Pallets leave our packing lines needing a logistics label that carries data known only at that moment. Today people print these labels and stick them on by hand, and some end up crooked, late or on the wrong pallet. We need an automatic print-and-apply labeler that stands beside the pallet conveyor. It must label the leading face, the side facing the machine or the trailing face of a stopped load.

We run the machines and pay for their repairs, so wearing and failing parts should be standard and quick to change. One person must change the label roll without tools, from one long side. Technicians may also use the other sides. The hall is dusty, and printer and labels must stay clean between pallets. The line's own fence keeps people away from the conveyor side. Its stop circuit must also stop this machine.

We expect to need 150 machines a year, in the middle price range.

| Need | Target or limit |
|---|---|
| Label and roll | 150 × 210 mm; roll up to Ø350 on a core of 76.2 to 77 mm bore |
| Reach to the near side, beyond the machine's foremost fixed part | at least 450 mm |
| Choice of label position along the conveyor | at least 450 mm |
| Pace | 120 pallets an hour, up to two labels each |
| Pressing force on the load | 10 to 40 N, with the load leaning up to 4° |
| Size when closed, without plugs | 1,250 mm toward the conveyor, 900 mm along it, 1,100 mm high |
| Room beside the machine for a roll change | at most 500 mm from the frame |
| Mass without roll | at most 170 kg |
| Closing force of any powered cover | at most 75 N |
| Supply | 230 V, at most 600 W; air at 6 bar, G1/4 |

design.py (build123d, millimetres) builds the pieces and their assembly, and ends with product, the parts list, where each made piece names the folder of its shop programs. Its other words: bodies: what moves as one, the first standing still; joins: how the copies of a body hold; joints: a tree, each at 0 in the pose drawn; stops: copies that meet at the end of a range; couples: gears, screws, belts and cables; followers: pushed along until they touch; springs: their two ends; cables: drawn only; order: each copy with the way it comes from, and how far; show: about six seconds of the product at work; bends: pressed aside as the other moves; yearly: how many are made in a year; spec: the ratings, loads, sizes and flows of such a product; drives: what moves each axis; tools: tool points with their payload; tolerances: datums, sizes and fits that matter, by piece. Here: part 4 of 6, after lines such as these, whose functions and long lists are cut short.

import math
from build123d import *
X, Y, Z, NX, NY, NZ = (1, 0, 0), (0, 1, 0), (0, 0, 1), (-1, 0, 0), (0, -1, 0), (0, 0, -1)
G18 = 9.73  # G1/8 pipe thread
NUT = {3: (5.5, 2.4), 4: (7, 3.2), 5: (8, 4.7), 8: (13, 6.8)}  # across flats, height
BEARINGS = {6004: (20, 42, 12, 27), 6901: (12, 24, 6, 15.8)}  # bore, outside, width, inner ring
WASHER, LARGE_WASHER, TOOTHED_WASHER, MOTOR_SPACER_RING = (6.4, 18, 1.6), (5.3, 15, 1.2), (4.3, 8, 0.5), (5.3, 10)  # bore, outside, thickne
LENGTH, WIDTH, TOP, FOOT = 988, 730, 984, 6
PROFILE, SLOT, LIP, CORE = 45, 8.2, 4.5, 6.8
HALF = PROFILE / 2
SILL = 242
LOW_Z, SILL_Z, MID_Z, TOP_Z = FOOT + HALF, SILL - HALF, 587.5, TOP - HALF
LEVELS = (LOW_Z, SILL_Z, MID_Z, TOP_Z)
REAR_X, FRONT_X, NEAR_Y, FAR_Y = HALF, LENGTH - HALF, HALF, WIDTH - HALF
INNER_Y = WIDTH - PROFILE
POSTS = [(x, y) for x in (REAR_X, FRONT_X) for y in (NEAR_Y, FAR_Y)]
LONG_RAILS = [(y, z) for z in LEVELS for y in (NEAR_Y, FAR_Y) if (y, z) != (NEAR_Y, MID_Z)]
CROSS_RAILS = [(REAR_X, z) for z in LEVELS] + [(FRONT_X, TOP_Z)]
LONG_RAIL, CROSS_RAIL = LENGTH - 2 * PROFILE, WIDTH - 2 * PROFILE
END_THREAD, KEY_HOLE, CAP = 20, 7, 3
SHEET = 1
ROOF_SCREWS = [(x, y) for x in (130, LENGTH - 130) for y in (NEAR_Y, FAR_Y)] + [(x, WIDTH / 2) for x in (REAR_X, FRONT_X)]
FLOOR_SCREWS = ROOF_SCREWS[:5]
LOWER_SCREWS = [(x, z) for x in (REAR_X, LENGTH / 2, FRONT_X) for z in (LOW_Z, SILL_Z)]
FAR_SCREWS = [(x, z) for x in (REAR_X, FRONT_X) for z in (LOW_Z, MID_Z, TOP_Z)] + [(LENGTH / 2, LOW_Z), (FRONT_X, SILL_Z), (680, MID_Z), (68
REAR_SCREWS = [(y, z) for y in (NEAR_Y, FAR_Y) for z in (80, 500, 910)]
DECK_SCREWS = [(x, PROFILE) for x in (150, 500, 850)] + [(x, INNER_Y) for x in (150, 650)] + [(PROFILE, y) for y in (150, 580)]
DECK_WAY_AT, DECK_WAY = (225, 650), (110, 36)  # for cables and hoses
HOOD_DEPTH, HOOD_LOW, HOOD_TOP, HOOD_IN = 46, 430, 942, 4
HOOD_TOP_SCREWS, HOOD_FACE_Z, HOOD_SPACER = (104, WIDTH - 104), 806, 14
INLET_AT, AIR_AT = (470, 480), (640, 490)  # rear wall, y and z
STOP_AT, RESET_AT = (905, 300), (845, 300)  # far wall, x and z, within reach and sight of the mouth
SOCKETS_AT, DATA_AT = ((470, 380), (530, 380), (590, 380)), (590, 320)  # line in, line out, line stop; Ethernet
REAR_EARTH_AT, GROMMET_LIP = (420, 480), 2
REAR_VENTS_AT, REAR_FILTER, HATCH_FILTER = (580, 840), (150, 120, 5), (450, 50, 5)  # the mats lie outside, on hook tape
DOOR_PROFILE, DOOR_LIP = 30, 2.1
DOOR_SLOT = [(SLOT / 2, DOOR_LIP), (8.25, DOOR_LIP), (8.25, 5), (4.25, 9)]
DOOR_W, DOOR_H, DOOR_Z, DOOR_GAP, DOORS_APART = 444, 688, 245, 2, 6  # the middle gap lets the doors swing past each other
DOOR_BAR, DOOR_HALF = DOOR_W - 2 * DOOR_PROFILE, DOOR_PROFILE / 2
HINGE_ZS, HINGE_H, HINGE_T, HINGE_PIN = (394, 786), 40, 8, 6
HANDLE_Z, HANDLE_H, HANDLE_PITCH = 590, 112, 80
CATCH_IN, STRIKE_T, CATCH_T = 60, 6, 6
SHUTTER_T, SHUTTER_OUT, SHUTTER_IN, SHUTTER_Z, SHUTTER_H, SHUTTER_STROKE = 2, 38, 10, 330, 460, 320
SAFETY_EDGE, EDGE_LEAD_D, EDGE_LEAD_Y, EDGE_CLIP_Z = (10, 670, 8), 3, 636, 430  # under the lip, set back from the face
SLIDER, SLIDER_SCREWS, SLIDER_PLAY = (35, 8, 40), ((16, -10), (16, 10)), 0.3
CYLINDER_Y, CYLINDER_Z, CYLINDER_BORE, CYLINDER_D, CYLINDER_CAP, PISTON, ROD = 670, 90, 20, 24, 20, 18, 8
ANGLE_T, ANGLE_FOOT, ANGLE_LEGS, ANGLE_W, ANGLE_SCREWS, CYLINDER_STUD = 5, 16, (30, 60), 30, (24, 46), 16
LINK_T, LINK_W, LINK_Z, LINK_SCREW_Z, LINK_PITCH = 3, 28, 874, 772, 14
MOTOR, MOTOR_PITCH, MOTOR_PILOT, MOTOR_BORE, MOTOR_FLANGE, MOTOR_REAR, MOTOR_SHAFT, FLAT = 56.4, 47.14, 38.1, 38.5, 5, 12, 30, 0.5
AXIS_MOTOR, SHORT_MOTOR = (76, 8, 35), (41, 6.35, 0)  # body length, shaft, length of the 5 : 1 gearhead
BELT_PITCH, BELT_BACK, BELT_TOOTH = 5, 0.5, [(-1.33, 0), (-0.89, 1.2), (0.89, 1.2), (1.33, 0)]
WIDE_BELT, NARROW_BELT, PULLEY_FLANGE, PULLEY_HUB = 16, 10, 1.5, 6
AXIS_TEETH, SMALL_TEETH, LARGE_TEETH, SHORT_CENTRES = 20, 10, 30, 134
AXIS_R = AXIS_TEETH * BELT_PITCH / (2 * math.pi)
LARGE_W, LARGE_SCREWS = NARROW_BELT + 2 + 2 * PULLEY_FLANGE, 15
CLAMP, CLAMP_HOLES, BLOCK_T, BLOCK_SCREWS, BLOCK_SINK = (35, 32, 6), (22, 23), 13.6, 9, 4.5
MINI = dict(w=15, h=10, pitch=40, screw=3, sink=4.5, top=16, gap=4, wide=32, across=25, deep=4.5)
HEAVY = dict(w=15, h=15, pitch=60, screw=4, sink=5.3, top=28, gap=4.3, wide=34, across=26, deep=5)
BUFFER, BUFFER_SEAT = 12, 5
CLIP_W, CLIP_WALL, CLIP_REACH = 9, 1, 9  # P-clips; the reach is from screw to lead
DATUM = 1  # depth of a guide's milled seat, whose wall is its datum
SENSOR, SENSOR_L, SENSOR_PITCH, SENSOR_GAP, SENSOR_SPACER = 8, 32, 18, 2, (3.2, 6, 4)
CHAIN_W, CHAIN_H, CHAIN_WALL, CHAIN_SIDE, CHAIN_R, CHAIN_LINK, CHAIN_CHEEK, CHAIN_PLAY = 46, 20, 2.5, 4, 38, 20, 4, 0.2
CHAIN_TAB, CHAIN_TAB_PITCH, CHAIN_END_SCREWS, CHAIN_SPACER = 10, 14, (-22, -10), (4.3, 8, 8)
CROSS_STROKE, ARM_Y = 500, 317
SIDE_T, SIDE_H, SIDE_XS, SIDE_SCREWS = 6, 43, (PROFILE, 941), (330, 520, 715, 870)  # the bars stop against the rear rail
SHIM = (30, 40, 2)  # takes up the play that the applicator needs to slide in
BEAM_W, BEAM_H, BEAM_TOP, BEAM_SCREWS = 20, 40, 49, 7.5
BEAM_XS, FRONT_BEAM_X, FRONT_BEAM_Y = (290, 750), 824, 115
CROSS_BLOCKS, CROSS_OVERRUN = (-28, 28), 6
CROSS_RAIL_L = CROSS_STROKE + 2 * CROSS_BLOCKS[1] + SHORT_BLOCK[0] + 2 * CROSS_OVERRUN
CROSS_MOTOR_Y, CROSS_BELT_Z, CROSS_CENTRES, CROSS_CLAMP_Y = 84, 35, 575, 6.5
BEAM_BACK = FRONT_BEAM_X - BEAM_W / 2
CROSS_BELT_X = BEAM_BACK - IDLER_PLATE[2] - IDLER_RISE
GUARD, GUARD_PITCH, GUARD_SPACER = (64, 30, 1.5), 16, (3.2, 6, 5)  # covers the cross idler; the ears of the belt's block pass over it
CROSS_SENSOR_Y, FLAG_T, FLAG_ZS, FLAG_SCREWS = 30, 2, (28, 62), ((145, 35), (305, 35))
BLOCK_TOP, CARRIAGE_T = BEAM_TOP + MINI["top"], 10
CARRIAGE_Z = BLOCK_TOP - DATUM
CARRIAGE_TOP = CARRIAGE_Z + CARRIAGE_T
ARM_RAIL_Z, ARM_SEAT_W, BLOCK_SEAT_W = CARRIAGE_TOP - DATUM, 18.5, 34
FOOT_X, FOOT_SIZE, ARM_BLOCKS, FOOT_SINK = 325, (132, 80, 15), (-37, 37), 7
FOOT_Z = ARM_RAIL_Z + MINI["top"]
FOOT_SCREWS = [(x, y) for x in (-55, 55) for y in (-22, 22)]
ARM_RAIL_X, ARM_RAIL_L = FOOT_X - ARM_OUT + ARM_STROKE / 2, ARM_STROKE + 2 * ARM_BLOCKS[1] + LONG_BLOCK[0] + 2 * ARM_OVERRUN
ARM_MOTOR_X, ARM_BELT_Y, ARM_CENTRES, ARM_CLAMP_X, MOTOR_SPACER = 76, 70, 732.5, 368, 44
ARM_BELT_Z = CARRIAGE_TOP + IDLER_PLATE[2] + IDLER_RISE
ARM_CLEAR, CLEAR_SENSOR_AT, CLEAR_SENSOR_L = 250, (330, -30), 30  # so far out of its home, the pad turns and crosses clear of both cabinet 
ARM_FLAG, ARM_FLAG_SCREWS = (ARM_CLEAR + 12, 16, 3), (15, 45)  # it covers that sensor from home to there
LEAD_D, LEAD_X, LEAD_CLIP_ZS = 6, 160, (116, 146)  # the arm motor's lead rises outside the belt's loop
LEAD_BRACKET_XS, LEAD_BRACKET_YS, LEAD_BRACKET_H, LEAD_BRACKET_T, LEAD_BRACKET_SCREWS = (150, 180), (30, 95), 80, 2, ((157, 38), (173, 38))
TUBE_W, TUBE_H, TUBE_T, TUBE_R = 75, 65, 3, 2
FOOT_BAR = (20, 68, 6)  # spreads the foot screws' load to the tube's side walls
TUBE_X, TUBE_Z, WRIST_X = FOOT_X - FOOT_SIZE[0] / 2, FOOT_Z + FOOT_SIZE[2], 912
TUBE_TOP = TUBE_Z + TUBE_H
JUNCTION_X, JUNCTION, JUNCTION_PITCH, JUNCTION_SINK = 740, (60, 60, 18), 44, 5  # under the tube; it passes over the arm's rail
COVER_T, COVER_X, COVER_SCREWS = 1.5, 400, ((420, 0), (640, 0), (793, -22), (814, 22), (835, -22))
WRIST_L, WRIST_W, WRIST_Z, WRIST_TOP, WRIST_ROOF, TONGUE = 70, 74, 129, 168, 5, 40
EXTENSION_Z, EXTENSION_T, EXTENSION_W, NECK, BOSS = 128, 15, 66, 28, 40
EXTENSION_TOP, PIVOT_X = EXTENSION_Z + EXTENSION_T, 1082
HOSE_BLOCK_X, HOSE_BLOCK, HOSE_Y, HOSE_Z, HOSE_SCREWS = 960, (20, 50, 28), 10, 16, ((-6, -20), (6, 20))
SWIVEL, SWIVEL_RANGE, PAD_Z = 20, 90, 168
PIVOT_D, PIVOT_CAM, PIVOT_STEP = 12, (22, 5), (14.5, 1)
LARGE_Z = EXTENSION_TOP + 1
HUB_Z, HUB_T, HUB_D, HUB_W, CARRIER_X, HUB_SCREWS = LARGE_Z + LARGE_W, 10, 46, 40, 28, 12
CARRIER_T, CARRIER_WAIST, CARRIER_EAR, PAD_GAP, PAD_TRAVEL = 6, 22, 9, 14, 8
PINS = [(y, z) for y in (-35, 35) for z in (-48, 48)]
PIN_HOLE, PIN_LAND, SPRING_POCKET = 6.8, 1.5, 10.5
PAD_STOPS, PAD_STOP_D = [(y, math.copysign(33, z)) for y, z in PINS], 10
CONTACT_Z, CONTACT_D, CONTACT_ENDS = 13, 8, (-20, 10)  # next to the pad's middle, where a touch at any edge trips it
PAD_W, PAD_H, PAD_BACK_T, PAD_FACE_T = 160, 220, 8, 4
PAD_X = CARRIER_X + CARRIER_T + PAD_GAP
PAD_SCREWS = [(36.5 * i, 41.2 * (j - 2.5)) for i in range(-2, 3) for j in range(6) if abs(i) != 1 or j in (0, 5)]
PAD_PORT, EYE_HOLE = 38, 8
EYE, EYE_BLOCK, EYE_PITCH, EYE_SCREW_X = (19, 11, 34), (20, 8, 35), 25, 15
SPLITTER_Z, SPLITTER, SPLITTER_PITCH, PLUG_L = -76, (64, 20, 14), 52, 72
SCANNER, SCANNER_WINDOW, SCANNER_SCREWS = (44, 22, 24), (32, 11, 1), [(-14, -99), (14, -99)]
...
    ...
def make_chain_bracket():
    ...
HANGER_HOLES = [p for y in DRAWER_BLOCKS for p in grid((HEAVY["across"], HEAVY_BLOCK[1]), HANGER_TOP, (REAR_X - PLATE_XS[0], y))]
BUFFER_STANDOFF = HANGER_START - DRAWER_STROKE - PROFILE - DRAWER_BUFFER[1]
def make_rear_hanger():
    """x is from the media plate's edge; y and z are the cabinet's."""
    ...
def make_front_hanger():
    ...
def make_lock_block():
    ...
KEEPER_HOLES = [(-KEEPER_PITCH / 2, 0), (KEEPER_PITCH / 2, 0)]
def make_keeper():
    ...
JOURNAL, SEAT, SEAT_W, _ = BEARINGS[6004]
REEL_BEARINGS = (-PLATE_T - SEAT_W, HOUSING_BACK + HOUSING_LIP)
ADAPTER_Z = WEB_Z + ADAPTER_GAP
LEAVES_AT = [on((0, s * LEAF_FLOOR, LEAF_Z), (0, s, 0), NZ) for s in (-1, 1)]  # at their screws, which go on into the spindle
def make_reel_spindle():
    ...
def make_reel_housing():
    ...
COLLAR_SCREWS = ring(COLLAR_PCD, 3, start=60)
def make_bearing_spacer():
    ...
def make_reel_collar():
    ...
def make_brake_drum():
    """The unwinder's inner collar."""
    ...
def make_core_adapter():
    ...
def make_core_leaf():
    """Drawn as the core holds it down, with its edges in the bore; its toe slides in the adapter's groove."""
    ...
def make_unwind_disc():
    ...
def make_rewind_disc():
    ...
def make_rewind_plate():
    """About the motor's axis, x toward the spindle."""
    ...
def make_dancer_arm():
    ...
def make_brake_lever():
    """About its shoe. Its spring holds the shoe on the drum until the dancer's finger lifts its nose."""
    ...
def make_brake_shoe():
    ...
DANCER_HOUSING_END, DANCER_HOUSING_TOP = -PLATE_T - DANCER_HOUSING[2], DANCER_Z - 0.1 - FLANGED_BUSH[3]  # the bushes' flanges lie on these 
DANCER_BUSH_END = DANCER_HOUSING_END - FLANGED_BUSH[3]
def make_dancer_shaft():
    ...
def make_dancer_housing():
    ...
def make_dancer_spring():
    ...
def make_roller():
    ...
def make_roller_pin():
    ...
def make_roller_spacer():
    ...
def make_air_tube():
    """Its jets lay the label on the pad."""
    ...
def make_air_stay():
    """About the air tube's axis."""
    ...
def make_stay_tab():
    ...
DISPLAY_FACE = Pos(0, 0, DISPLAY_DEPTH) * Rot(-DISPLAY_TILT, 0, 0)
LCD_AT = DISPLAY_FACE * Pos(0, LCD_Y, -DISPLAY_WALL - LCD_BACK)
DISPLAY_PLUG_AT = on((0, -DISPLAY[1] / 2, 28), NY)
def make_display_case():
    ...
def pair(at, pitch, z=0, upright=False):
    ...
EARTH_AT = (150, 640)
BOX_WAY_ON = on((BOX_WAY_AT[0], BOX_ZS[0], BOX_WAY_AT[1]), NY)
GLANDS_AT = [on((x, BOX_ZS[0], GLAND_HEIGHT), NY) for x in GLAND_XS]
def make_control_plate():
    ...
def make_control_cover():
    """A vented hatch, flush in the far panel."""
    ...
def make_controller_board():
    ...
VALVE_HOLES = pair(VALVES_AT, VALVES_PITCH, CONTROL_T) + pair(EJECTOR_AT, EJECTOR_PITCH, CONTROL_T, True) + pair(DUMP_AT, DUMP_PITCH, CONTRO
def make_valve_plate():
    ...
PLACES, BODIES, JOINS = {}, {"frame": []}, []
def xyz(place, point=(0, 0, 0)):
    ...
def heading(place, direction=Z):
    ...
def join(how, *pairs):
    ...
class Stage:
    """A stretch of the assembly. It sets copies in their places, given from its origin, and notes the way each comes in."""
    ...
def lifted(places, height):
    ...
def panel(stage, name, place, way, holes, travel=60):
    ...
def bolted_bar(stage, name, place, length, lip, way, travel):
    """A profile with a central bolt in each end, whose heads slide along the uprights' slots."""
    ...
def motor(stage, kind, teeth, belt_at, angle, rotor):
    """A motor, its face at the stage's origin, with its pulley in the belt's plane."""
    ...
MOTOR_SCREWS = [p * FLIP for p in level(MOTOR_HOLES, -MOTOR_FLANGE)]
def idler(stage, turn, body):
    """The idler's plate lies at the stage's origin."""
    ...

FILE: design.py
def belt_clamp(stage, bench, belt, place):
    """The clamp plate lies inside the belt's loop as the belt goes on, and is screwed down after it."""
    under = BLOCK_T + 2 * BELT_BACK
    plate = stage.put("Belt clamp", Pos(0, 0, under), travel=20)
    bench.put(belt, place, "wound")  # each endless belt is slipped over its slackened pulleys
    stage.screws("cap", 3, 16, grid(CLAMP_HOLES, under + CLAMP[2]))
    return plate


def guide_rail(stage, name, size, length):
    """A rail along the stage's x."""
    holes = [Pos(x, 0, 0) for x in row(length, size["pitch"])]
    if size is HEAVY:
        stage.slot_nuts(size["screw"], holes)
    stage.put(name, travel=30)
    stage.screws("cap", size["screw"], 20 if size is HEAVY else 12, lifted(holes, size["h"] - size["sink"]))


def guide_blocks(stage, name, length, places, body):
    return [stage.put(name, Pos(x, 0, 0), NX, length / 2 + x + 35, body) for x in sorted(places, reverse=True)]


def buffers(stage, places):
    copies = stage.each("Buffer", places, 20)
    stage.screws("cap", 4, 10, lifted(places, BUFFER_SEAT))
    return copies


def home_sensor(stage):
    stage.put("Home sensor", travel=20)
    stage.screws("cap", 3, 16, level(SENSOR_HOLES, SENSOR))


def chain_end(stage):
    stage.put("Chain end", way=NY, travel=20)
    stage.screws("sunk", 3, 8, CHAIN_END_HOLES)


def cable_clips(stage, d, places, screw):
    stage.each(f"Cable clip {d}", places, 20)
    stage.screws("button", 3, screw, lifted(places, 2 * CLIP_WALL))


def earth(stage):
    """The toothed washer bites through to bare metal; gives the place of the screw's head or nut."""
    stage.put("Toothed washer", travel=20)
    stage.put("Earth lug", Pos(0, 0, TOOTHED_WASHER[2]), travel=20)
    return [Pos(0, 0, TOOTHED_WASHER[2] + 0.8)]


def drag_chain(stage, name, rise, screw):
    stage.put(name, Pos(0, 0, rise), "threaded")
    stage.screws("button", 4, screw, level(CHAIN_HOLES, rise + CHAIN_WALL))


cabinet = Stage()

# Frame
cabinet.each("Foot plate", level(POSTS))
cabinet.each("Post", level(POSTS, FOOT))
cabinet.screws("sunk", 8, 20, [p * FLIP for p in level(POSTS)])
for height in LEVELS:
    for y in [y for y, z in LONG_RAILS if z == height]:
        bolted_bar(cabinet, "Long rail", on((PROFILE, y, height), X), LONG_RAIL, LIP, Z, TOP - height + PROFILE)
    for x in [x for x, z in CROSS_RAILS if z == height]:
        bolted_bar(cabinet, "Cross rail", on((x, PROFILE, height), Y), CROSS_RAIL, LIP, Z, TOP - height + PROFILE)
panel(cabinet, "Floor", Pos(0, 0, FOOT - SHEET), NZ, [on((x, y, FOOT), NZ, Y if x == REAR_X else X) for x, y in FLOOR_SCREWS])

# Cross axis, built on the bench
bench = Stage()
SIDES = [Pos(0, PROFILE, LOW_Z), Pos(0, INNER_Y - SHIM[2], LOW_Z) * FLIP]
CROSS_MOTOR_AT = on((BEAM_BACK, CROSS_MOTOR_Y, CROSS_BELT_Z), NX, Y)
CROSS_BELT_AT = Pos(0, 0, BEAM_BACK - CROSS_BELT_X)
CROSS_BELT = Belt(AXIS_TEETH, AXIS_TEETH, CROSS_CENTRES, WIDE_BELT, 2 * CROSS_CENTRES + math.pi * AXIS_R - (ARM_Y + CROSS_CLAMP_Y - CROSS_MOTOR_Y))
bench.put("Front beam", Pos(FRONT_BEAM_X, 0, 0))
bench.within(CROSS_MOTOR_AT).put("Motor plate")
bench.within(CROSS_MOTOR_AT).screws("button", 6, 20, MOTOR_PLATE_HOLES)
CROSS_IDLER = idler(bench.within(CROSS_MOTOR_AT * Pos(CROSS_CENTRES, 0, 0)), CROSS_BELT.turns[1], "cross idler")
CROSS_MOTOR = motor(bench.within(CROSS_MOTOR_AT * Rot(0, 0, 90)), "Axis", AXIS_TEETH, CROSS_BELT_AT, CROSS_BELT.turns[0] - 90, "cross rotor")  # its lead leaves sideways, below all that moves
bench.within(CROSS_MOTOR_AT).screws("cap", 5, 12, MOTOR_SCREWS, AXIS_MOTOR[0] + 10)
rear_beam = bench.aside().within(Pos(BEAM_XS[0], 0, 0))
rear_beam.put("Rear rail beam")
flag = rear_beam.within(FLAG_ON_BEAM)
flag.each("Chain spacer", level(FLAG_SCREWS))
flag.put("Home flag", Pos(0, 0, CHAIN_SPACER[2]))
flag.screws("button", 4, 16, level(FLAG_SCREWS, CHAIN_SPACER[2] + FLAG_T))
for side, ends in zip(SIDES, ((MOTOR_PLATE_X, 4), (FRONT_BEAM_X, 6))):
    bench.within(side).put("Side bar", way=NY)
    bench.within(side).screws("sunk", ends[1], 2 * ends[1] + 4, [on((ends[0], 0, z), NY) for z in SIDE_BEAM_SCREWS])
bench.group("rear rail beam with its flag", rear_beam, Z, 60)
bench.put("Front rail beam", Pos(BEAM_XS[1], 0, 0), travel=60)
bench.screws("sunk", 6, 16, [side * on((x, 0, z), NY) for side in SIDES for x in BEAM_XS for z in SIDE_BEAM_SCREWS])
for side in SIDES:  # the beams are set parallel and screwed tight; then the bars' pilots guide the drill, and each hole is reamed through both pieces and pinned
    join("press", *zip(bench.each("Dowel pin", [side * p for p in SIDE_DOWELS], 20), 2 * ["Rear rail beam-1"] + 2 * ["Front rail beam-1"]))
for x in BEAM_XS:
    rail = bench.within(on((x, WIDTH / 2, BEAM_TOP), Z, Y))
    guide_rail(rail, "Cross guide rail", MINI, CROSS_RAIL_L)
    guide_blocks(rail, "Cross guide block", CROSS_RAIL_L, [ARM_Y - WIDTH / 2 + y for y in CROSS_BLOCKS], "carriage")
CROSS_BUFFERS = bench.each("Cross buffer", [side * CROSS_BUFFER_AT for side in SIDES], 20)

# Carriage
ARM_LINE = Pos(0, ARM_Y, 0)
carriage = Stage("carriage", ARM_LINE)
carriage.put("Carriage plate")
for stop, hole in zip(ARM_STOPS, ARM_STOP_HOLES):
    carriage.locked("sunk", 5, 20, [hole], carriage.put("Arm stop", stop, travel=20))
ARM_BUFFERS = carriage.each("Arm buffer", [stop * ARM_BUFFER_ON for stop in ARM_STOPS], 20)
carriage.each("Cross belt block", [CROSS_CLAMP_AT], 20)
carriage.screws("button", 4, 16, CROSS_CLAMP_HOLES)
carriage.put("Striker", STRIKER_AT, NZ)
carriage.within(STRIKER_AT).screws("button", 6, 20, level(STRIKER_HOLES, CARRIAGE_T))
carriage.put("Clear sensor", Pos(*CLEAR_SENSOR_AT, CARRIAGE_Z), NZ, 30)
carriage.put("Lead bracket")
carriage.screws("button", 4, 10, level(LEAD_BRACKET_SCREWS, CARRIAGE_TOP + LEAD_BRACKET_T))
cable_clips(carriage, LEAD_D, LEAD_CLIPS, 6)
home_sensor(carriage.within(CROSS_SENSOR_ON))
chain_end(carriage.within(CROSS_CHAIN_END_AT))
bench.group("carriage plate with its fittings", carriage, Z, 60)
carriage = bench.within(ARM_LINE, "carriage")
carriage.screws("cap", 3, 12, lifted(CROSS_BLOCK_HOLES, -DATUM))
CROSS_CLAMP = belt_clamp(carriage.within(CROSS_CLAMP_AT), bench, "Cross belt", CROSS_MOTOR_AT * CROSS_BELT_AT)
guard = bench.within(Pos(FRONT_BEAM_X, 0, 0) * GUARD_ON_BEAM)
guard.each("Guard spacer", level(GUARD_HOLES))
guard.put("Idler guard", Pos(0, 0, GUARD_SPACER[2]))
guard.screws("button", 3, 12, level(GUARD_HOLES, GUARD_SPACER[2] + GUARD[2]))
CROSS_CHAIN_AT = Pos(BEAM_XS[0], 0, 0) * CROSS_CHAIN_ON_BEAM
bench.within(CROSS_CHAIN_AT).each("Chain spacer", level(CHAIN_HOLES))
drag_chain(bench.within(CROSS_CHAIN_AT), "Cross drag chain", CHAIN_SPACER[2], 16)
rail = carriage.within(Pos(ARM_RAIL_X, 0, ARM_RAIL_Z))
guide_rail(rail, "Arm guide rail", MINI, ARM_RAIL_L)
guide_blocks(rail, "Arm guide block", ARM_RAIL_L, [FOOT_X - ARM_RAIL_X + x for x in ARM_BLOCKS], "arm")
sensor = carriage.within(ARM_SENSOR_ON)
sensor.each("Sensor spacer", level(SENSOR_HOLES))
sensor.put("Home sensor", Pos(0, 0, SENSOR_SPACER[2]), travel=20)
sensor.screws("button", 3, 20, level(SENSOR_HOLES, SENSOR_SPACER[2] + SENSOR))
arm = bench.within(ARM_LINE, "arm")
foot = arm.aside()
foot.put("Arm foot", Pos(FOOT_X, 0, FOOT_Z))
foot.each("Arm flag", [ARM_FLAG_AT])
foot.within(ARM_FLAG_AT).screws("sunk", 3, 10, level(ARM_FLAG_HOLES, ARM_FLAG[2]))
arm.group("arm foot with its flag", foot)
arm.within(Pos(FOOT_X, 0, FOOT_Z - FOOT_SINK)).screws("cap", 3, 12, FOOT_BLOCK_HOLES)
arm.each("Belt block", [ARM_CLAMP_AT], 20)
arm.within(ARM_CLAMP_AT).screws("cap", 4, 16, level(BLOCK_HOLES, BLOCK_T - BLOCK_SINK))
ARM_MOTOR_AT = on((ARM_MOTOR_X, ARM_BELT_Y, CARRIAGE_TOP + MOTOR_SPACER), NZ)
ARM_BELT_AT = Pos(0, 0, CARRIAGE_TOP + MOTOR_SPACER - ARM_BELT_Z)
ARM_BELT = Belt(AXIS_TEETH, AXIS_TEETH, ARM_CENTRES, WIDE_BELT, ARM_CLAMP_X - ARM_MOTOR_X)
ARM_IDLER = idler(carriage.within(ARM_IDLER_AT), -ARM_BELT.turns[1], "arm idler")
carriage.each("Motor spacer", grid((MOTOR_PITCH, MOTOR_PITCH), CARRIAGE_TOP, (ARM_MOTOR_X, ARM_BELT_Y)))
ARM_MOTOR = motor(carriage.within(ARM_MOTOR_AT * Rot(0, 0, 90)), "Axis", AXIS_TEETH, ARM_BELT_AT, ARM_BELT.turns[0] - 90, "arm rotor")
carriage.within(ARM_MOTOR_AT).screws("cap", 5, 55, MOTOR_SCREWS, AXIS_MOTOR[0] + 55)
ARM_CLAMP = belt_clamp(arm.within(ARM_CLAMP_AT), carriage, "Arm belt", ARM_MOTOR_AT * ARM_BELT_AT)  # this belt lies between the spacers before its motor is screwed down

# Arm
beam_stage = arm.aside()
beam_stage.put("Arm beam")
beam_stage.each("Junction box", [JUNCTION_AT])
beam_stage.within(JUNCTION_AT).screws("cap", 3, 16, level(JUNCTION_HOLES, JUNCTION[2] - JUNCTION_SINK))
beam_stage.within(JUNCTION_AT).each("Sensor plug", HEAD_SOCKETS, 20)

beam_stage.within(JUNCTION_AT).each("Trunk plug", [TRUNK_SOCKET], 20)
chain_end(beam_stage.within(ARM_CHAIN_END_AT))
for place in TUBE_WAYS:
    beam_stage.put("Arm grommet", place, "opened")  # each grommet is squeezed into its hole
arm.group("arm beam with its fittings", beam_stage, Z, 80)
for x in [x for x, y in FOOT_SCREWS[::-1] if y > 0]:
    arm.put("Foot bar", Pos(FOOT_X + x, 0, TUBE_Z + TUBE_T), NX, FOOT_SIZE[0] + 10)
arm.screws("cap", 5, 20, [Pos(FOOT_X + x, y, TUBE_Z + TUBE_T + FOOT_BAR[2]) for x, y in FOOT_SCREWS], TUBE_H + 20)
drag_chain(carriage.within(ARM_CHAIN_AT), "Arm drag chain", 0, 10)

# Wrist
wrist = arm.aside()
PIVOT_AT = Pos(PIVOT_X, 0, 0) * Rot(0, 0, SWIVEL)
SWIVEL_MOTOR_AT = Pos(SWIVEL_MOTOR_X, 0, EXTENSION_Z)
SWIVEL_BELT_AT = Pos(0, 0, LARGE_Z + LARGE_W / 2 - EXTENSION_Z)


def short_belt(turn):
    """The 3 : 1 belt, with a tooth in the large pulley's groove at turn."""
    plain = Belt(SMALL_TEETH, LARGE_TEETH, SHORT_CENTRES, NARROW_BELT)
    return Belt(SMALL_TEETH, LARGE_TEETH, SHORT_CENTRES, NARROW_BELT, plain.run + plain.r2 * (math.radians(90 - turn) - plain.slope))


def large_pulley(stage, name, place, screw_z):
    pulley = stage.put(name, place)
    stage.within(place).locked("set", 4, 8, [on((PIVOT_D / 2 - FLAT + 8, 0, screw_z), X)], pulley)
    return pulley


SHORT_BELT = short_belt(SWIVEL)
wrist.put("Extension plate")
head = wrist.within(PIVOT_AT, "head")
SWIVEL_RINGS = [head.bearing(6901, Pos(0, 0, EXTENSION_Z), "head", "arm", NZ)]
head.put("Pivot spacer", Pos(0, 0, EXTENSION_Z + BEARINGS[6901][2]))
SWIVEL_RINGS.append(head.bearing(6901, Pos(0, 0, EXTENSION_TOP - BEARINGS[6901][2]), "head", "arm", Z))
head.put("Pivot shaft", Pos(0, 0, EXTENSION_Z), NZ, 60)
join("press", *[pair for inner, outer in SWIVEL_RINGS for pair in ((inner, "Pivot shaft-1"), (outer, "Extension plate-1"))])  # the k5 journal is drawn at its nominal size
SWIVEL_PULLEY = large_pulley(head, "Pulley 30", Pos(0, 0, LARGE_Z + LARGE_W / 2), 0)
home_sensor(wrist.within(SWIVEL_SENSOR_AT))
SWIVEL_MOTOR = motor(wrist.within(SWIVEL_MOTOR_AT * Rot(0, 0, -90)), "Short", SMALL_TEETH, SWIVEL_BELT_AT, 90 + SHORT_BELT.turns[0], "swivel rotor")
wrist.within(SWIVEL_MOTOR_AT).screws("cap", 4, 16, MOTOR_SCREWS, 50)
SWIVEL_BELT = wrist.put("Short belt", SWIVEL_MOTOR_AT * SWIVEL_BELT_AT, "wound")
head.put("Swivel hub", Pos(0, 0, HUB_Z))
head.screws("sunk", 4, 20, level(HUB_HOLES, HUB_Z + HUB_T))
head.put("Large washer", Pos(0, 0, HUB_Z + HUB_T))
head.locked("button", 5, 12, [Pos(0, 0, HUB_Z + HUB_T + LARGE_WASHER[2])], "Pivot shaft-1")
wrist.put("Wrist block")
wrist.screws("button", 4, 12, wrist_screws(WRIST_W / 2))
hose_block = wrist.aside().within(Pos(HOSE_BLOCK_X, 0, WRIST_TOP))
hose_block.put("Hose block")
hose_block.fittings(G18, HOSE_PORTS)
hose_block.locked("set", 5, 6, [GAUGE_PORT], "Hose block-1")
wrist.group("hose block with its fittings", hose_block)
wrist.within(Pos(HOSE_BLOCK_X, 0, WRIST_TOP)).screws("cap", 3, 35, level(HOSE_SCREWS, HOSE_BLOCK[2]))

# Sprung pad
CARRIER_AT, PAD_AT = (on((x, 0, PAD_Z), X) for x in (CARRIER_X, PAD_X))
carrier = head.within(CARRIER_AT)
carrier.put("Pad carrier")
carrier.screws("sunk", 5, 16, level(CARRIER_SCREWS, CARRIER_T))
carrier.put("Contact sensor", Pos(0, CONTACT_Z, 0), NZ, 15)
PAD_SPRINGS = carrier.each("Pad spring", level(PINS, PIN_LAND))
pad = head.aside("pad").within(PAD_AT)
pad.put("Pad back")
pad.put("Pad face", Pos(0, 0, PAD_BACK_T))
pad.screws("sunk", 3, 10, level(PAD_SCREWS, PAD_BACK_T + PAD_FACE_T))
PAD_BUFFERS = pad.step([pad.copy("Pad stop", place) for place in level(PAD_STOPS)], NZ)
join("glue", *[(stop, "Pad back-1") for stop in PAD_BUFFERS])
pad.fittings(G18, [Pos(s * PAD_PORT, 0, 0) * FLIP for s in (-1, 1)])
for eye, holder, turn in zip(EYES, EYE_BLOCKS, (180, 0)):
    pad.put("Sensor block", Pos(*holder), NZ)
    pad.screws("cap", 3, 25, [Pos(*holder, -EYE_BLOCK[0]) * FLIP])
    pad.put("Optical sensor", Pos(*eye), NZ)
    pad.within(Pos(*eye) * Rot(0, 0, turn)).screws("cap", 3, 16, eye_holes(EYE[1] / 2))
pad.put("Sensor splitter", way=NZ)
pad.screws("button", 3, 20, [p * FLIP for p in level(SPLITTER_SCREWS, -SPLITTER[2])])
pad.put("Pad plug", SPLITTER_SOCKET * FLIP, NZ, 20)
scanner = pad.aside()
scanner.put("Scanner bracket")
scanner.within(SCANNER_AT).put("Scanner", way=NY)
scanner.within(SCANNER_AT).screws("button", 3, 6, lifted(SCANNER_HOLES, SCANNER_BRACKET_T))
pad.group("scanner on its bracket", scanner, NZ)
pad.screws("button", 3, 8, [p * FLIP for p in level(SCANNER_SCREWS, -SCANNER_BRACKET_T)])
head.group("pad with its sensors", pad, X, 60)
GUIDE_PINS = carrier.each("Guide pin", [p * FLIP for p in level(PINS)], 32, "pad")
join("glue", *[(pin, "Pad back-1") for pin in GUIDE_PINS])  # threadlocker
arm.group("wrist with the pad", wrist, X, 80)
arm.screws("button", 4, 10, tongue_screws(TUBE_TOP, TUBE_W / 2)[:2])
arm.put("Arm cover", travel=80)
arm.screws("button", 3, 6, level(COVER_SCREWS, COVER_TOP))
arm.screws("button", 4, 12, tongue_screws(COVER_TOP, COVER_SIDE)[2:])
NEAR_HOLES = [on((x, PROFILE, LOW_Z), Y) for x in SIDE_SCREWS[:-1]]  # the cross motor covers the last hole
FAR_HOLES = [on((x, INNER_Y, LOW_Z), NY) for x in SIDE_SCREWS]
cabinet.slot_nuts(6, NEAR_HOLES + FAR_HOLES)
cabinet.group("applicator", bench, X, LENGTH + 20)
cabinet.screws("button", 6, 16, lifted(NEAR_HOLES, SIDE_T))
cabinet.step([cabinet.copy("Shim", place) for place in FAR_HOLES])
cabinet.screws("button", 6, 20, lifted(FAR_HOLES, SHIM[2] + SIDE_T))
panel(cabinet, "Deck", Pos(0, 0, SILL), Z, [on((x, y, SILL_Z), deck_normal(x, y)) for x, y in DECK_SCREWS], TOP - SILL + 50)
cabinet.put("Grommet", Pos(*DECK_WAY_AT, SILL), "opened")
drag_chain(cabinet.within(DRAWER_CHAIN_AT), "Drawer drag chain", 0, 10)
cabinet.within(DRAWER_CHAIN_AT).each("Nut M4", [p * FLIP for p in level(CHAIN_HOLES, -SHEET)], 15)

# Controls and valves
controls = Stage(origin=BOX_AT)
controls.put("Control plate")
controls.put("Box grommet", BOX_WAY_ON, "opened")
controls.each("Cable gland", GLANDS_AT)
controls.each("Socket nut", [p * FLIP for p in lifted(GLANDS_AT, -CONTROL_T)], 15)
board_side = controls.within(Pos(0, 0, CONTROL_T))
board_side.put("DIN rail", Pos(*DIN_AT))
board_side.screws("button", 4, 6, pair(DIN_AT, DIN_PITCH, 1))
for name, (x, *_) in DIN_MODULES.items():
    join("snap", (board_side.put(name, Pos(DIN_AT[0] + x, DIN_AT[1])), "DIN rail-1"))
for name, at, holes in (("Motor supply", MOTOR_SUPPLY_AT, MOTOR_SUPPLY_HOLES), ("Logic supply", LOGIC_SUPPLY_AT, LOGIC_SUPPLY_HOLES)):
    board_side.put(name, Pos(*at))
    controls.screws("button", 4, 8, [p * FLIP for p in grid(holes, 0, at)])
board_side.each("Stepper driver", level(DRIVERS_AT), 90)
board_side.screws("button", 4, 8, [p for at in DRIVERS_AT for p in pair(at, DRIVER_PITCH, 3, True)])
board_side.each("Standoff", grid(BOARD_HOLES, 0, BOARD_AT))
board_side.put("Controller board", Pos(*BOARD_AT, STANDOFF))
board_side.screws("button", 3, 6, grid(BOARD_HOLES, STANDOFF + BOARD[2], BOARD_AT))
stud = board_side.within(Pos(*EARTH_AT))
stud.screws("button", 4, 6, earth(stud))
valves = Stage(origin=VALVE_PLATE_AT)
valves.put("Valve plate")
for name, at in (("Valve manifold", VALVES_AT), ("Ejector", EJECTOR_AT), ("Dump valve", DUMP_AT)):
    valves.put(name, Pos(*at, CONTROL_T))
valves.screws("cap", 4, 25, lifted(VALVE_HOLES, 20))
VALVE_CLIP_ON = Pos(*VALVE_CLIP_AT) * FLIP
cable_clips(valves, EDGE_LEAD_D, [VALVE_CLIP_ON], 6)
WALL_HOLES = [BOX_AT * p * FLIP for p in level(CONTROL_SCREWS, BOX_DEPTH)] + [VALVE_PLATE_AT * Pos(x, MID_Z, VALVE_DEPTH) * FLIP for x in VALVE_PLATE_SCREWS]
cabinet.slot_nuts(6, WALL_HOLES)
cabinet.group("control box", controls, [(0, -200, 0), (0, 0, 450)])
cabinet.group("valve plate with its valves", valves, NY, WIDTH)
for height in (MID_Z, TOP_Z):
    cabinet.screws("button", 6, 12, [p for p in lifted(WALL_HOLES, CONTROL_T) if xyz(p)[2] == height], BOX_DEPTH + 20)

# Shutter
CYLINDER_AT, LINK_AT = Pos(FRONT_X, CYLINDER_Y, CYLINDER_Z), Pos(FRONT_X, CYLINDER_Y, LINK_Z)
BRACKET_HOLES = [on((FRONT_X, INNER_Y, CYLINDER_Z - z), NY, Z) for z in ANGLE_SCREWS]
cabinet.slot_nuts(6, BRACKET_HOLES)
cabinet.put("Cylinder bracket", Pos(FRONT_X, INNER_Y, CYLINDER_Z), X)
cabinet.screws("button", 6, 16, lifted(BRACKET_HOLES, ANGLE_T))
cabinet.step([cabinet.copy("Shutter cylinder", CYLINDER_AT), cabinet.copy("Piston rod", CYLINDER_AT, "shutter")], [(0, 0, CYLINDER_STUD + 2), (80, 0, 0)])
join("glue", ("Shutter cylinder-1", "Cylinder bracket-1"))  # threadlocker holds it with its ports to the rear
for port in CYLINDER_PORTS:
    cabinet.fittings(5, [CYLINDER_AT * port])
blade = Stage("shutter", Pos(LENGTH, 0, SHUTTER_Z))
blade.put("Shutter")
for place in OUTER_GUIDES_AT:
    blade.within(place).put("Shutter guide", way=Y, travel=20)
for name, places, outside, length in (("Shutter guide", INNER_GUIDES_AT, SLIDER[1], 25), ("Shutter slider", SLIDERS_AT, 0, 16)):
    for place in places:
        slider = blade.within(place)
        slider.put(name, way=Y, travel=20)
        bolts = slider.screws("button", 4, length, lifted(SLIDER_HOLES, SHUTTER_T + outside))
        join("glue", *zip(slider.each("Nut M4", [p * FLIP for p in lifted(SLIDER_HOLES, -SLIDER[1])], 15), bolts))  # threadlocker
join("glue", (blade.put("Safety edge", SAFETY_EDGE_AT, NZ, 20), "Shutter-1"))
blade.each(f"Cable clip {EDGE_LEAD_D}", [EDGE_CLIP_AT], 20)
blade.screws("button", 3, 8, [EDGE_CLIP_AT * Pos(0, 0, -SHUTTER_T) * FLIP])
blade.each("Nut M3", lifted([EDGE_CLIP_AT], 2 * CLIP_WALL), 15)
cabinet.group("shutter with its guides", blade, Z, TOP - SHUTTER_Z + 10)
shutter = cabinet.within(Pos(), "shutter")
shutter.put("Nut M8", LINK_AT * Pos(0, 0, -NUT[8][1]), travel=30)
shutter.put("Shutter link", LINK_AT, travel=40)
shutter.put("Nut M8", LINK_AT * Pos(0, 0, LINK_T), travel=30)
LINK_HOLES = [on((LENGTH + SHUTTER_OUT, y, z), X) for y, z in LINK_SCREWS]
LINK_BOLTS = shutter.screws("button", 5, 12, LINK_HOLES)
join("glue", *zip(shutter.each("Nut M5", [p * FLIP for p in lifted(LINK_HOLES, -SHUTTER_T - LINK_T)], 15), LINK_BOLTS))  # threadlocker

# Media drawer
DRAWER_BUFFERS = []
for x in (REAR_X, FRONT_X):
    rail = cabinet.within(on((x, DRAWER_RAIL_Y, TOP - PROFILE), NZ, Y))
    far, near = (on((x, y, HANGER_TOP - HANGER_T / 2), way, Z) for y, way in ((INNER_Y, NY), (PROFILE, Y)))
    guide_rail(rail, "Drawer guide rail", HEAVY, DRAWER_RAIL_L)
    cabinet.slot_nuts(6, [far, near])
    DRAWER_BUFFERS += cabinet.each("Drawer buffer", [far], 20)
    guide_blocks(rail, "Drawer guide block", DRAWER_RAIL_L, [y - DRAWER_RAIL_Y for y in DRAWER_BLOCKS], "drawer")
    cabinet.each("Buffer standoff", [near], 20)
    DRAWER_BUFFERS += cabinet.each("Drawer buffer", lifted([near], BUFFER_STANDOFF), 20)
for out, way in ((0, Y), (DRAWER_STROKE, NY)):
    keeper = cabinet.within(on((PROFILE, PLATE_Y - LOCK_OUT - out, LOCK_Z), X, way))
    keeper.slot_nuts(6, level(KEEPER_HOLES))
    keeper.put("Keeper")
    keeper.screws("sunk", 6, 16, level(KEEPER_HOLES, KEEPER[2]))
for name, x, s in (("Rear hanger", PLATE_XS[0], 1), ("Front hanger", PLATE_XS[1], -1)):
    hanger = cabinet.within(Pos(x, 0, 0), "drawer")
    hanger.put(name, way=[(0, -190, 0), (120 * s, 0, 0), (0, -560, 0)])
    hanger.screws("cap", 4, 8, [Pos(s * p.position.X, p.position.Y, HANGER_TOP - HANGER_T) * FLIP for p in HANGER_HOLES])
media = Stage("drawer", MEDIA)
media.put("Media plate")
media.put("Chain bracket", CHAIN_BRACKET_AT, NZ)
media.within(CHAIN_BRACKET_AT).screws("sunk", 4, 16, level(CHAIN_BRACKET_HOLES, PLATE_T))
chain_end(media.within(MEDIA.inverse() * CHAIN_END_AT))


def cheek(stage, collar, disc):
    """A disc on its collar, built aside."""
    part = stage.aside()
    part.put(collar)
    if collar == "Reel collar":
        part.each("Thread insert", [on((COLLAR_D / 2, 0, COLLAR_L / 2), X)], 20)
    part.put(disc, Pos(0, 0, COLLAR_L))
    part.screws("button", 4, 12, lifted(COLLAR_SCREWS, COLLAR_L + DISC_T))
    return part


def reel(at, body, collar, disc, roll):
    """A spindle in two bearings, with a sprung mandrel between two cheeks."""
    fixed, stage = media.within(Pos(*at)), media.within(Pos(*at) * Rot(0, 0, REEL_TURN), body)
    spindle = stage.put("Reel spindle", travel=100)  # its free end stands on the anvil, and a sleeve presses each bearing on by its inner ring: the front one to the shoulder, the rear one to a depth stop
    rings = [fixed.bearing(6004, Pos(0, 0, REEL_BEARINGS[0]), body, "drawer", NZ, -TAIL_END)]
    fixed.put("Bearing spacer", Pos(0, 0, REEL_BEARINGS[1] + SEAT_W), NZ, -TAIL_END)
    rings.append(fixed.bearing(6004, Pos(0, 0, REEL_BEARINGS[1]), body, "drawer", NZ))
    stage.put("Circlip 20", Pos(0, 0, REEL_BEARINGS[1] - CLIPS[JOURNAL][0]), NZ)
    case = fixed.put("Reel housing", Pos(0, 0, HOUSING_BACK), NZ, -TAIL_END)
    join("press", *[pair for inner, outer in rings for pair in ((inner, spindle), (outer, case))])  # k5 journal and H7 seat, drawn at their nominal sizes; the housing pushes over the outer rings and traps them
    inner, outer = stage.within(Pos(0, 0, COLLAR_Z)), stage.within(Rot(0, 0, KNOB_TURN - REEL_TURN) * Pos(0, 0, 2 * WEB_Z + WEB_W - COLLAR_Z) * FLIP)
    stage.group(body + " inner cheek", cheek(inner, collar, disc), Z, SPINDLE_END + 20)
    inner.screws("set", 6, 16, [on((SPINDLE_D / 2 - FLAT + 16, 0, (DRUM_HUB if collar == "Brake drum" else COLLAR_L) / 2), X)])
    mandrel = stage.within(Pos(0, 0, ADAPTER_Z))
    mandrel.put("Core adapter", travel=SPINDLE_END)
    mandrel.each("Core leaf", LEAVES_AT, 20)
    mandrel.screws("button", 4, 20, lifted(LEAVES_AT, LEAF_T))
    stage.put(roll, Pos(0, 0, WEB_Z), travel=SPINDLE_END)
    stage.group(body + " outer cheek", cheek(outer, "Reel collar", disc), Z, 50)
    outer.each("Thumb screw", [on((SPINDLE_D / 2 + KNOB[2], 0, COLLAR_L / 2), X)], 30)


def roller(stage, body):
    """A roller on a pin that stands at the stage's origin."""
    pin = stage.put("Roller pin")
    stage.put("Roller spacer", travel=ROLLER_PIN_L + 10)
    tube = stage.aside()
    shell = tube.put("Roller", Pos(0, 0, ROLLER_GAP), body=body)
    rings = [tube.bearing(6901, Pos(0, 0, z), stage.body, body, way) for z, way in ((ROLLER_GAP, NZ), (ROLLER_GAP + ROLLER_L - BEARINGS[6901][2], Z))]
    stage.group(body + " with its bearings", tube, Z, ROLLER_PIN_L + 10)
    join("press", *[pair for inner, outer in rings for pair in ((inner, pin), (outer, shell))])  # the inner rings stand still and only push onto the h5 pin
    stage.put("Washer M6", Pos(0, 0, ROLLER_PIN_L))
    stage.locked("button", 6, 12, [Pos(0, 0, ROLLER_PIN_L + WASHER[2])], pin)
    return pin


def lever(name, body, place, pivot, pin):
    """A lever on its shaft, with the pin for its spring, built aside."""
    stage = media.aside(body).within(place * Pos(0, 0, DANCER_Z))
    plate = stage.put(name)
    stage.locked("sunk", 6, 16, [Pos(pivot, 0, DANCER_T)], stage.put("Dancer shaft", Pos(pivot, 0, -DANCER_Z), NZ))
    join("press", (stage.put("Spring pin", pin * Pos(0, 0, SPRING_Z - DANCER_Z)), plate))
    return stage


for place in PIVOTS_AT:
    housing = media.put("Dancer housing", place, NZ)
    bushes = media.each("Flanged bush", [place * Pos(0, 0, DANCER_HOUSING_TOP), place * Pos(0, 0, DANCER_HOUSING_END) * FLIP], 30)
    join("press", (housing, "Media plate-1"), *[(bush, housing) for bush in bushes])
join("press", *[(pin, "Media plate-1") for pin in media.each("Spring anchor", lifted(SPRING_ANCHORS, SPRING_Z))])  # a grooved pin's ridges give its grip
DANCER_BUFFERS = buffers(media, DANCER_STOPS)
dancer = lever("Dancer arm", "dancer", Pos(*DANCER_AT), 0, DANCER_PIN)
dancer.locked("sunk", 6, 16, [DANCER_ROLLER * FLIP], roller(dancer.within(DANCER_ROLLER * Pos(0, 0, DANCER_T)), "dancer roller"))
media.group("dancer with its roller", dancer, Z, 60)
brake = lever("Brake lever", "brake", BRAKE_AT, BRAKE_PIVOT, BRAKE_PIN)
brake.each("Shoe spacer", level(SHOE_SCREWS, DANCER_T))
shoe = brake.within(Pos(0, 0, DANCER_T + SHOE_SPACER[2]))
join("glue", (shoe.put("Brake shoe"), shoe.put("Brake lining", way=NY, travel=20)))
shoe.screws("sunk", 4, 20, level(SHOE_SCREWS, SHOE_T))
media.group("brake lever with its shoe", brake, Z, 60)
for body, pivot, anchor in zip(("dancer", "brake"), PIVOTS_AT, SPRING_ANCHORS):
    media.put("Circlip 12", pivot * Pos(0, 0, DANCER_BUSH_END - CLIPS[DANCER_SHAFT[0]][0]), NZ, body=body)
    media.put("Dancer spring", anchor * on((-SPRING_PIN / 2, 0, SPRING_Z), NX))
for at, body in zip(ROLLERS_AT, ("web roller", "liner roller")):
    roller(media.within(Pos(*at)), body)
media.screws("sunk", 6, 16, behind(ROLLERS_AT))
REEL_TURN = 270 - SHORT_BELT.turns[1]
reel(UNWIND_AT, "unwinder", "Brake drum", "Unwind disc", "Label roll")

media.within(Pos(*UNWIND_AT, HOUSING_BACK)).screws("cap", 5, 55, [p * FLIP for p in HOUSING_SCREWS])
reel(REWIND_AT, "rewinder", "Reel collar", "Rewind disc", "Liner roll")
REWIND_MOTOR_AT, REWIND_BELT_AT = on((REWIND_AT[0], REWIND_AT[1] + SHORT_CENTRES, HOUSING_BACK), NZ, NY), Pos(0, 0, REWIND_BELT_Z)
rewind = media.aside().within(REWIND_MOTOR_AT)
rewind.put("Rewind plate")
REWIND_MOTOR = motor(rewind.within(Rot(0, 0, -90)), "Short", SMALL_TEETH, REWIND_BELT_AT, 90 + SHORT_BELT.turns[0], "rewind rotor")
rewind.screws("cap", 4, 10, MOTOR_SCREWS, 50)
media.group("rewind plate with its motor", rewind, NZ, 60)
rewind = media.within(REWIND_MOTOR_AT)
rewind.within(Pos(SHORT_CENTRES, 0, REWIND_PLATE_T)).screws("cap", 5, 60, HOUSING_SCREWS)
REWIND_PULLEY = large_pulley(rewind.within(Pos(), "rewinder"), "Clutch pulley", REWIND_BELT_AT * Pos(SHORT_CENTRES, 0, 0) * Rot(0, 0, SHORT_BELT.turns[1]), CLUTCH_SCREW_Z)
REWIND_BELT = rewind.put("Short belt", REWIND_BELT_AT, "wound")
media.put("Plate grommet", Pos(*DISPLAY_AT), "opened")
media.screws("button", 4, 16, level([PLATE_EARTH_AT]))
stud = media.within(*behind([PLATE_EARTH_AT]))
stud.each("Nut M4", earth(stud), 15)
display = media.aside().within(Pos(*DISPLAY_AT))
display.put("Display case")
display.put("Display module", LCD_AT, tuple(heading(LCD_AT, NZ)))
display.screws("tapping", 2.9, 9.5, [LCD_AT * p * FLIP for p in grid(LCD_HOLES, -1.6)])
join("glue", (display.put("Keypad", DISPLAY_FACE * Pos(0, KEYPAD_Y, 0)), "Display case-1"))
display.each("Line socket", [DISPLAY_PLUG_AT])
display.each("Socket nut", [DISPLAY_PLUG_AT * Pos(0, 0, -DISPLAY_WALL) * FLIP], 14)
media.group("display unit", display)
media.screws("tapping", 2.9, 19, [p * FLIP for p in grid(DISPLAY_SCREWS, -PLATE_T, DISPLAY_AT)])
media.step([media.copy(name) for name in ("Print engine", "Engine window", "Engine latch", "Peel bar")], Z, 200)
media.screws("cap", 5, 20, behind(ENGINE_SCREWS))
AIR_TUBE_ON = Pos(*AIR_TUBE_AT, -PLATE_T) * Rot(0, 0, AIR_AIM)
media.put("Air tube", AIR_TUBE_ON, NZ, AIR_TUBE[2] + 10)
media.screws("set", 4, 5, [AIR_TUBE_SCREW])
stay = media.within(Pos(*AIR_TUBE_AT))
stay.put("Air stay")
stay.screws("cap", 5, 16, behind(STAY_SCREWS))
stay.put("Stay tab", Pos(0, 0, STAY_L))
stay.screws("button", 5, 10, level(STAY_SCREWS, STAY_L + STAY_TAB[1]))
stay.locked("button", 5, 10, [Pos(0, 0, STAY_L + STAY_TAB[1])], "Air tube-1")
media.fittings(5, [AIR_TUBE_ON * FLIP])
LOCK_AT = Pos(LOCK_X - LOCK_BLOCK[0] / 2, LOCK_Z)
media.put("Lock block", LOCK_AT)
media.screws("cap", 5, 16, behind(LOCK_SCREWS))
media.put("Label web", way="threaded")
media.put("Liner web", way="threaded")
cabinet.group("media plate with reels and engine", media, NY, PLATE_Y + 200)
cabinet.within(MEDIA, "drawer").screws("button", 6, 12, [Pos(x, y, -PLATE_T - HANGER_T) * FLIP for x in HANGER_XS for y in HANGER_SCREWS])
PLUNGER_AT = MEDIA * LOCK_AT * on((LOCK_BLOCK[0] / 2, 0, LOCK_OUT), X)
cabinet.step([cabinet.copy("Plunger body", PLUNGER_AT, "drawer"), cabinet.copy("Plunger", PLUNGER_AT, "lock")], X, 40)

# Panels and hood
REAR_WALL = on((-SHEET, 0, 0), X)


def outside_rear(y, z):
    return on((-SHEET, y, z), NX, NY)


def inside_rear(y, z):
    return on((0, y, z), X)


rear = cabinet.aside()
rear.put("Rear panel", REAR_WALL)
rear.each("Mains inlet", [outside_rear(*INLET_AT)])
rear.screws("button", 3, 8, lifted([outside_rear(*at) for at in INLET_SCREWS], 3))
rear.each("Nut M3", [inside_rear(*at) for at in INLET_SCREWS])
rear.screws("button", 4, 10, [outside_rear(*REAR_EARTH_AT)])
stud = rear.within(on((0, *REAR_EARTH_AT), X, NZ))
stud.each("Nut M4", earth(stud), 15)
rear.each("Line socket", [outside_rear(*at) for at in SOCKETS_AT])
rear.each("Data socket", [outside_rear(*DATA_AT)])
rear.each("Socket nut", [inside_rear(*at) for at in (*SOCKETS_AT, DATA_AT)])
rear.each("Air unit", [outside_rear(*AIR_AT)])
rear.screws("button", 5, 10, [inside_rear(*at) for at in AIR_SCREWS])
join("glue", *[(mat, "Rear panel-1") for mat in rear.each("Rear filter mat", [outside_rear(*REAR_VENTS_AT)], 20)])
REAR_HOLES = [on((0, y, z), NX, Z) for y, z in REAR_SCREWS]
cabinet.slot_nuts(6, REAR_HOLES)
cabinet.group("rear panel with its fittings", rear, NX, 60)
cabinet.screws("button", 6, 10, lifted(REAR_HOLES, SHEET))
FAR_WALL = on((0, WIDTH + SHEET, 0), NY)
STOP_ON, RESET_ON = (FAR_WALL * Pos(*at) * FLIP for at in (STOP_AT, RESET_AT))
far_wall = cabinet.aside()
far_wall.put("Far panel", FAR_WALL)
far_wall.each("Stop button", [STOP_ON])
far_wall.put("Stop contacts", STOP_ON, NY)
far_wall.each("Reset button", [RESET_ON])
far_wall.each("Socket nut", [FAR_WALL * Pos(*RESET_AT, SHEET)])
FAR_WALL_HOLES, HATCH_HOLES = ([on((x, WIDTH, z), Y, Z if x in (REAR_X, FRONT_X) else X) for x, z in screws] for screws in (FAR_SCREWS, HATCH_SCREWS))
cabinet.slot_nuts(6, FAR_WALL_HOLES)
cabinet.group("far panel with its buttons", far_wall, Y, 60)
cabinet.screws("button", 6, 10, lifted(FAR_WALL_HOLES, SHEET))
panel(cabinet, "Control cover", FAR_WALL, Y, HATCH_HOLES)
join("glue", *[(mat, "Control cover-1") for mat in cabinet.each("Hatch filter mat", [FAR_WALL * Pos(*at) * FLIP for at in HATCH_VENTS], 20)])
panel(cabinet, "Lower panel", on((0, 0, 0), NY), NY, [on((x, 0, z), NY, X if x == LENGTH / 2 else Z) for x, z in LOWER_SCREWS])
HOOD_HOLES = [on((LENGTH, y, HOOD_FACE_Z), X, Z) for y in (NEAR_Y, FAR_Y)]
cabinet.slot_nuts(6, HOOD_HOLES)
cabinet.each("Hood spacer", HOOD_HOLES)
panel(cabinet, "Hood", Pos(LENGTH, 0, 0), X, [on((LENGTH, y, TOP_Z), X) for y in HOOD_TOP_SCREWS])
cabinet.screws("button", 6, 55, lifted(HOOD_HOLES, HOOD_DEPTH))
CATCH_XS = (LENGTH / 2 - CATCH_IN, LENGTH / 2 + CATCH_IN)
CATCH_HOLES = [on((x, PROFILE, TOP_Z), Y) for x in CATCH_XS]
cabinet.slot_nuts(6, CATCH_HOLES)
CATCHES = cabinet.step([cabinet.copy("Door catch", Pos(x, PROFILE, TOP_Z)) for x in CATCH_XS], [(0, 30, 0), (0, 0, 100)])
cabinet.screws("button", 6, 16, lifted(CATCH_HOLES, CATCH_T))
panel(cabinet, "Roof", Pos(0, 0, TOP), Z, [on((x, y, TOP), Z, Y if y == WIDTH / 2 else X) for x, y in ROOF_SCREWS])
join("press", *[(cap, f"Post-{k}") for k, cap in enumerate(cabinet.each("Post cap", level(POSTS, TOP)), 1)])  # the caps' pegs have crush ribs


# Doors

def door(body, s, catch_x):
    """s is 1 for the right door and -1 for the left."""
    stage, hand = Stage(body), Rot(0, 90 - 90 * s, 0)
    middle = LENGTH / 2 + s * (DOOR_W + DOORS_APART) / 2
    hinge_x, handle_x = (middle + s * k * (DOOR_W / 2 - DOOR_HALF) for k in (1, -1))
    stiles = [stage.put(name, Pos(x, DOOR_HALF, DOOR_Z)) for name, x in (("Hinge stile", hinge_x), ("Handle stile", handle_x))]
    low, high = (on((middle - DOOR_BAR / 2, DOOR_HALF, DOOR_Z + z), X) for z in (DOOR_HALF, DOOR_H - DOOR_HALF))
    bolted_bar(stage, "Door bar", low, DOOR_BAR, DOOR_LIP, NZ, 50)
    glazing = stage.aside().within(on((middle, DOOR_HALF, DOOR_Z + DOOR_H / 2), NY))
    glazing.put("Pane")
    glazing.put("Pane strip", way="wound")
    stage.group(body + " pane in its strip", glazing, Z, DOOR_H)
    bolted_bar(stage, "Door bar", high, DOOR_BAR, DOOR_LIP, Z, 50)
    join("press", *zip(stage.each("Stile cap", [Pos(x, DOOR_HALF, DOOR_Z + DOOR_H) for x in (hinge_x, handle_x)]), stiles))
    stage.put("Handle", Pos(handle_x, 0, HANDLE_Z) * hand, NY)
    stage.screws("cap", 4, 30, [Pos(handle_x, DOOR_HALF, DOOR_Z) * p * Pos(0, 0, -DOOR_SLOT[-1][1]) for p in HANDLE_HOLES])
    strike_at = on((catch_x, DOOR_PROFILE, STRIKE_Z), Y)
    stage.slot_nuts(6, [strike_at], DOOR_PROFILE)
    strike, = stage.each("Strike", [strike_at])
    stage.screws("sunk", 6, 12, lifted([strike_at], STRIKE_T))
    door_holes, post_holes = ([on((x, 0, z), NY, Z) for z in HINGE_ZS] for x in (hinge_x, LENGTH / 2 + s * (LENGTH / 2 - HALF)))
    stage.slot_nuts(6, door_holes, DOOR_PROFILE)
    axis = Pos(middle + s * (DOOR_W + DOOR_GAP) / 2, -HINGE_T, 0)
    for z in HINGE_ZS:
        place = axis * Pos(0, 0, z) * hand
        leaves = stage.step([stage.copy("Hinge door leaf", place), stage.copy("Hinge post leaf", place, "frame"), stage.copy("Hinge pin", place, "frame")], NY)
    stage.screws("sunk", 6, 16, lifted(door_holes, HINGE_T))
    cabinet.slot_nuts(6, post_holes)
    cabinet.group(body + " with its hinges", stage, NY, 80)
    cabinet.screws("sunk", 6, 16, lifted(post_holes, HINGE_T))
    return dict(at=xyz(axis, (0, 0, HINGE_ZS[0])), axis=[0, 0, s], strike=strike, leaves=leaves[:2])


DOORS = {body: door(body, s, x) for body, s, x in zip(("left door", "right door"), (-1, 1), CATCH_XS)}


def copies(name, piece):
    return [place * piece for place in PLACES[name]]


if __name__ == "__main__":
    assembly = Compound(children=[
        *copies("Foot plate", make_foot_plate()),  # Foot plate
        *copies("Post", make_post()),  # Post
        *copies("Long rail", make_long_rail()),  # Long rail
        *copies("Cross rail", make_cross_rail()),  # Cross rail
        *copies("Floor", make_floor()),  # Floor
        *copies("Deck", make_deck()),  # Deck
        *copies("Rear panel", make_rear_panel()),  # Rear panel
        *copies("Far panel", make_far_panel()),  # Far panel
        *copies("Lower panel", make_lower_panel()),  # Lower panel
        *copies("Roof", make_roof()),  # Roof
        *copies("Hood", make_hood()),  # Hood
        *copies("Hood spacer", make_hood_spacer()),  # Hood spacer
        *copies("Hinge stile", make_hinge_stile()),  # Hinge stile
        *copies("Handle stile", make_handle_stile()),  # Handle stile
        *copies("Door bar", make_door_bar()),  # Door bar
        *copies("Pane", make_pane()),  # Pane
        *copies("Shutter", make_shutter()),  # Shutter
        *copies("Shutter link", make_shutter_link()),  # Shutter link
        *copies("Cylinder bracket", make_cylinder_bracket()),  # Cylinder bracket
        *copies("Side bar", make_side_bar()),  # Side bar
        *copies("Front beam", make_front_beam()),  # Front beam
        *copies("Front rail beam", make_front_rail_beam()),  # Front rail beam
        *copies("Rear rail beam", make_rear_rail_beam()),  # Rear rail beam
        *copies("Motor plate", make_motor_plate()),  # Motor plate
        *copies("Idler plate", make_idler_plate()),  # Idler plate
        *copies("Belt block", make_belt_block()),  # Belt block
        *copies("Carriage plate", make_carriage_plate()),  # Carriage plate
        *copies("Foot bar", make_foot_bar()),  # Foot bar
        *copies("Arm foot", make_arm_foot()),  # Arm foot
        *copies("Arm beam", make_arm_beam()),  # Arm beam
        *copies("Arm cover", make_arm_cover()),  # Arm cover
        *copies("Wrist block", make_wrist_block()),  # Wrist block
        *copies("Extension plate", make_extension_plate()),  # Extension plate
        *copies("Hose block", make_hose_block()),  # Hose block
        *copies("Pivot shaft", make_pivot_shaft()),  # Pivot shaft
        *copies("Swivel hub", make_swivel_hub()),  # Swivel hub
        *copies("Pad carrier", make_pad_carrier()),  # Pad carrier
        *copies("Pad spring", make_pad_spring()),  # Pad spring
        *copies("Pad back", make_pad_back()),  # Pad back
        *copies("Pad face", make_pad_face()),  # Pad face
        *copies("Sensor block", make_sensor_block()),  # Sensor block
        *copies("Media plate", make_media_plate()),  # Media plate
        *copies("Rear hanger", make_rear_hanger()),  # Rear hanger
        *copies("Front hanger", make_front_hanger()),  # Front hanger
        *copies("Lock block", make_lock_block()),  # Lock block
        *copies("Keeper", make_keeper()),  # Keeper
        *copies("Reel housing", make_reel_housing()),  # Reel housing
        *copies("Bearing spacer", make_bearing_spacer()),  # Bearing spacer
        *copies("Reel spindle", make_reel_spindle()),  # Reel spindle
        *copies("Reel collar", make_reel_collar()),  # Reel collar
        *copies("Core adapter", make_core_adapter()),  # Core adapter
        *copies("Unwind disc", make_unwind_disc()),  # Unwind disc
        *copies("Rewind disc", make_rewind_disc()),  # Rewind disc
        *copies("Rewind plate", make_rewind_plate()),  # Rewind plate
        *copies("Dancer arm", make_dancer_arm()),  # Dancer arm
        *copies("Dancer shaft", make_dancer_shaft()),  # Dancer shaft
        *copies("Dancer housing", make_dancer_housing()),  # Dancer housing
        *copies("Dancer spring", make_dancer_spring()),  # Dancer spring
        *copies("Roller", make_roller()),  # Roller
        *copies("Roller pin", make_roller_pin()),  # Roller pin
        *copies("Roller spacer", make_roller_spacer()),  # Roller spacer
        *copies("Air tube", make_air_tube()),  # Air tube
        *copies("Air stay", make_air_stay()),  # Air stay
        *copies("Stay tab", make_stay_tab()),  # Stay tab
        *copies("Display case", make_display_case()),  # Display case
        *copies("Control plate", make_control_plate()),  # Control plate
        *copies("Control cover", make_control_cover()),  # Control cover
        *copies("Controller board", make_controller_board()),  # Controller board
        *copies("Valve plate", make_valve_plate()),  # Valve plate
        *copies("Shutter guide", make_shutter_guide()),  # Shutter guide
        *copies("Home flag", make_home_flag()),  # Home flag
        *copies("Tension block", make_tension_block()),  # Tension block
        *copies("Cross belt block", make_cross_belt_block()),  # Cross belt block
        *copies("Chain bracket", make_chain_bracket()),  # Chain bracket
        *copies("Brake drum", make_brake_drum()),  # Brake drum
        *copies("Brake lever", make_brake_lever()),  # Brake lever
        *copies("Core leaf", make_core_leaf()),  # Core leaf
        *copies("Idler guard", make_idler_guard()),  # Idler guard
        *copies("Shutter slider", make_shutter_slider()),  # Shutter slider
        *copies("Striker", make_striker()),  # Striker
        *copies("Arm flag", make_arm_flag()),  # Arm flag
        *copies("Lead bracket", make_lead_bracket()),  # Lead bracket
        *copies("Scanner bracket", make_scanner_bracket()),  # Scanner bracket
        *copies("Brake shoe", make_brake_shoe()),  # Brake shoe
        *copies("Arm stop", make_arm_stop()),  # Arm stop
        *copies("Post cap", make_cap(PROFILE, CAP)),  # Post cap
        *copies("Stile cap", make_cap(DOOR_PROFILE, 2)),  # Stile cap
        *copies("Hammer nut M6", make_hammer_nut(6, PROFILE)),  # Hammer nut M6
        *copies("Hammer nut M4", make_hammer_nut(4, PROFILE)),  # Hammer nut M4
        *copies("Door hammer nut M6", make_hammer_nut(6, DOOR_PROFILE)),  # Door hammer nut M6
        *copies("Grommet", make_grommet(DECK_WAY, SHEET)),  # Grommet
        *copies("Box grommet", make_grommet(BOX_WAY, CONTROL_T)),  # Box grommet
        *copies("Cable gland", make_gland()),  # Cable gland
        *copies("Shim", make_shim()),  # Shim
        *copies("Dowel pin", make_dowel()),  # Dowel pin
        *copies("Toothed washer", make_ring(*TOOTHED_WASHER)),  # Toothed washer
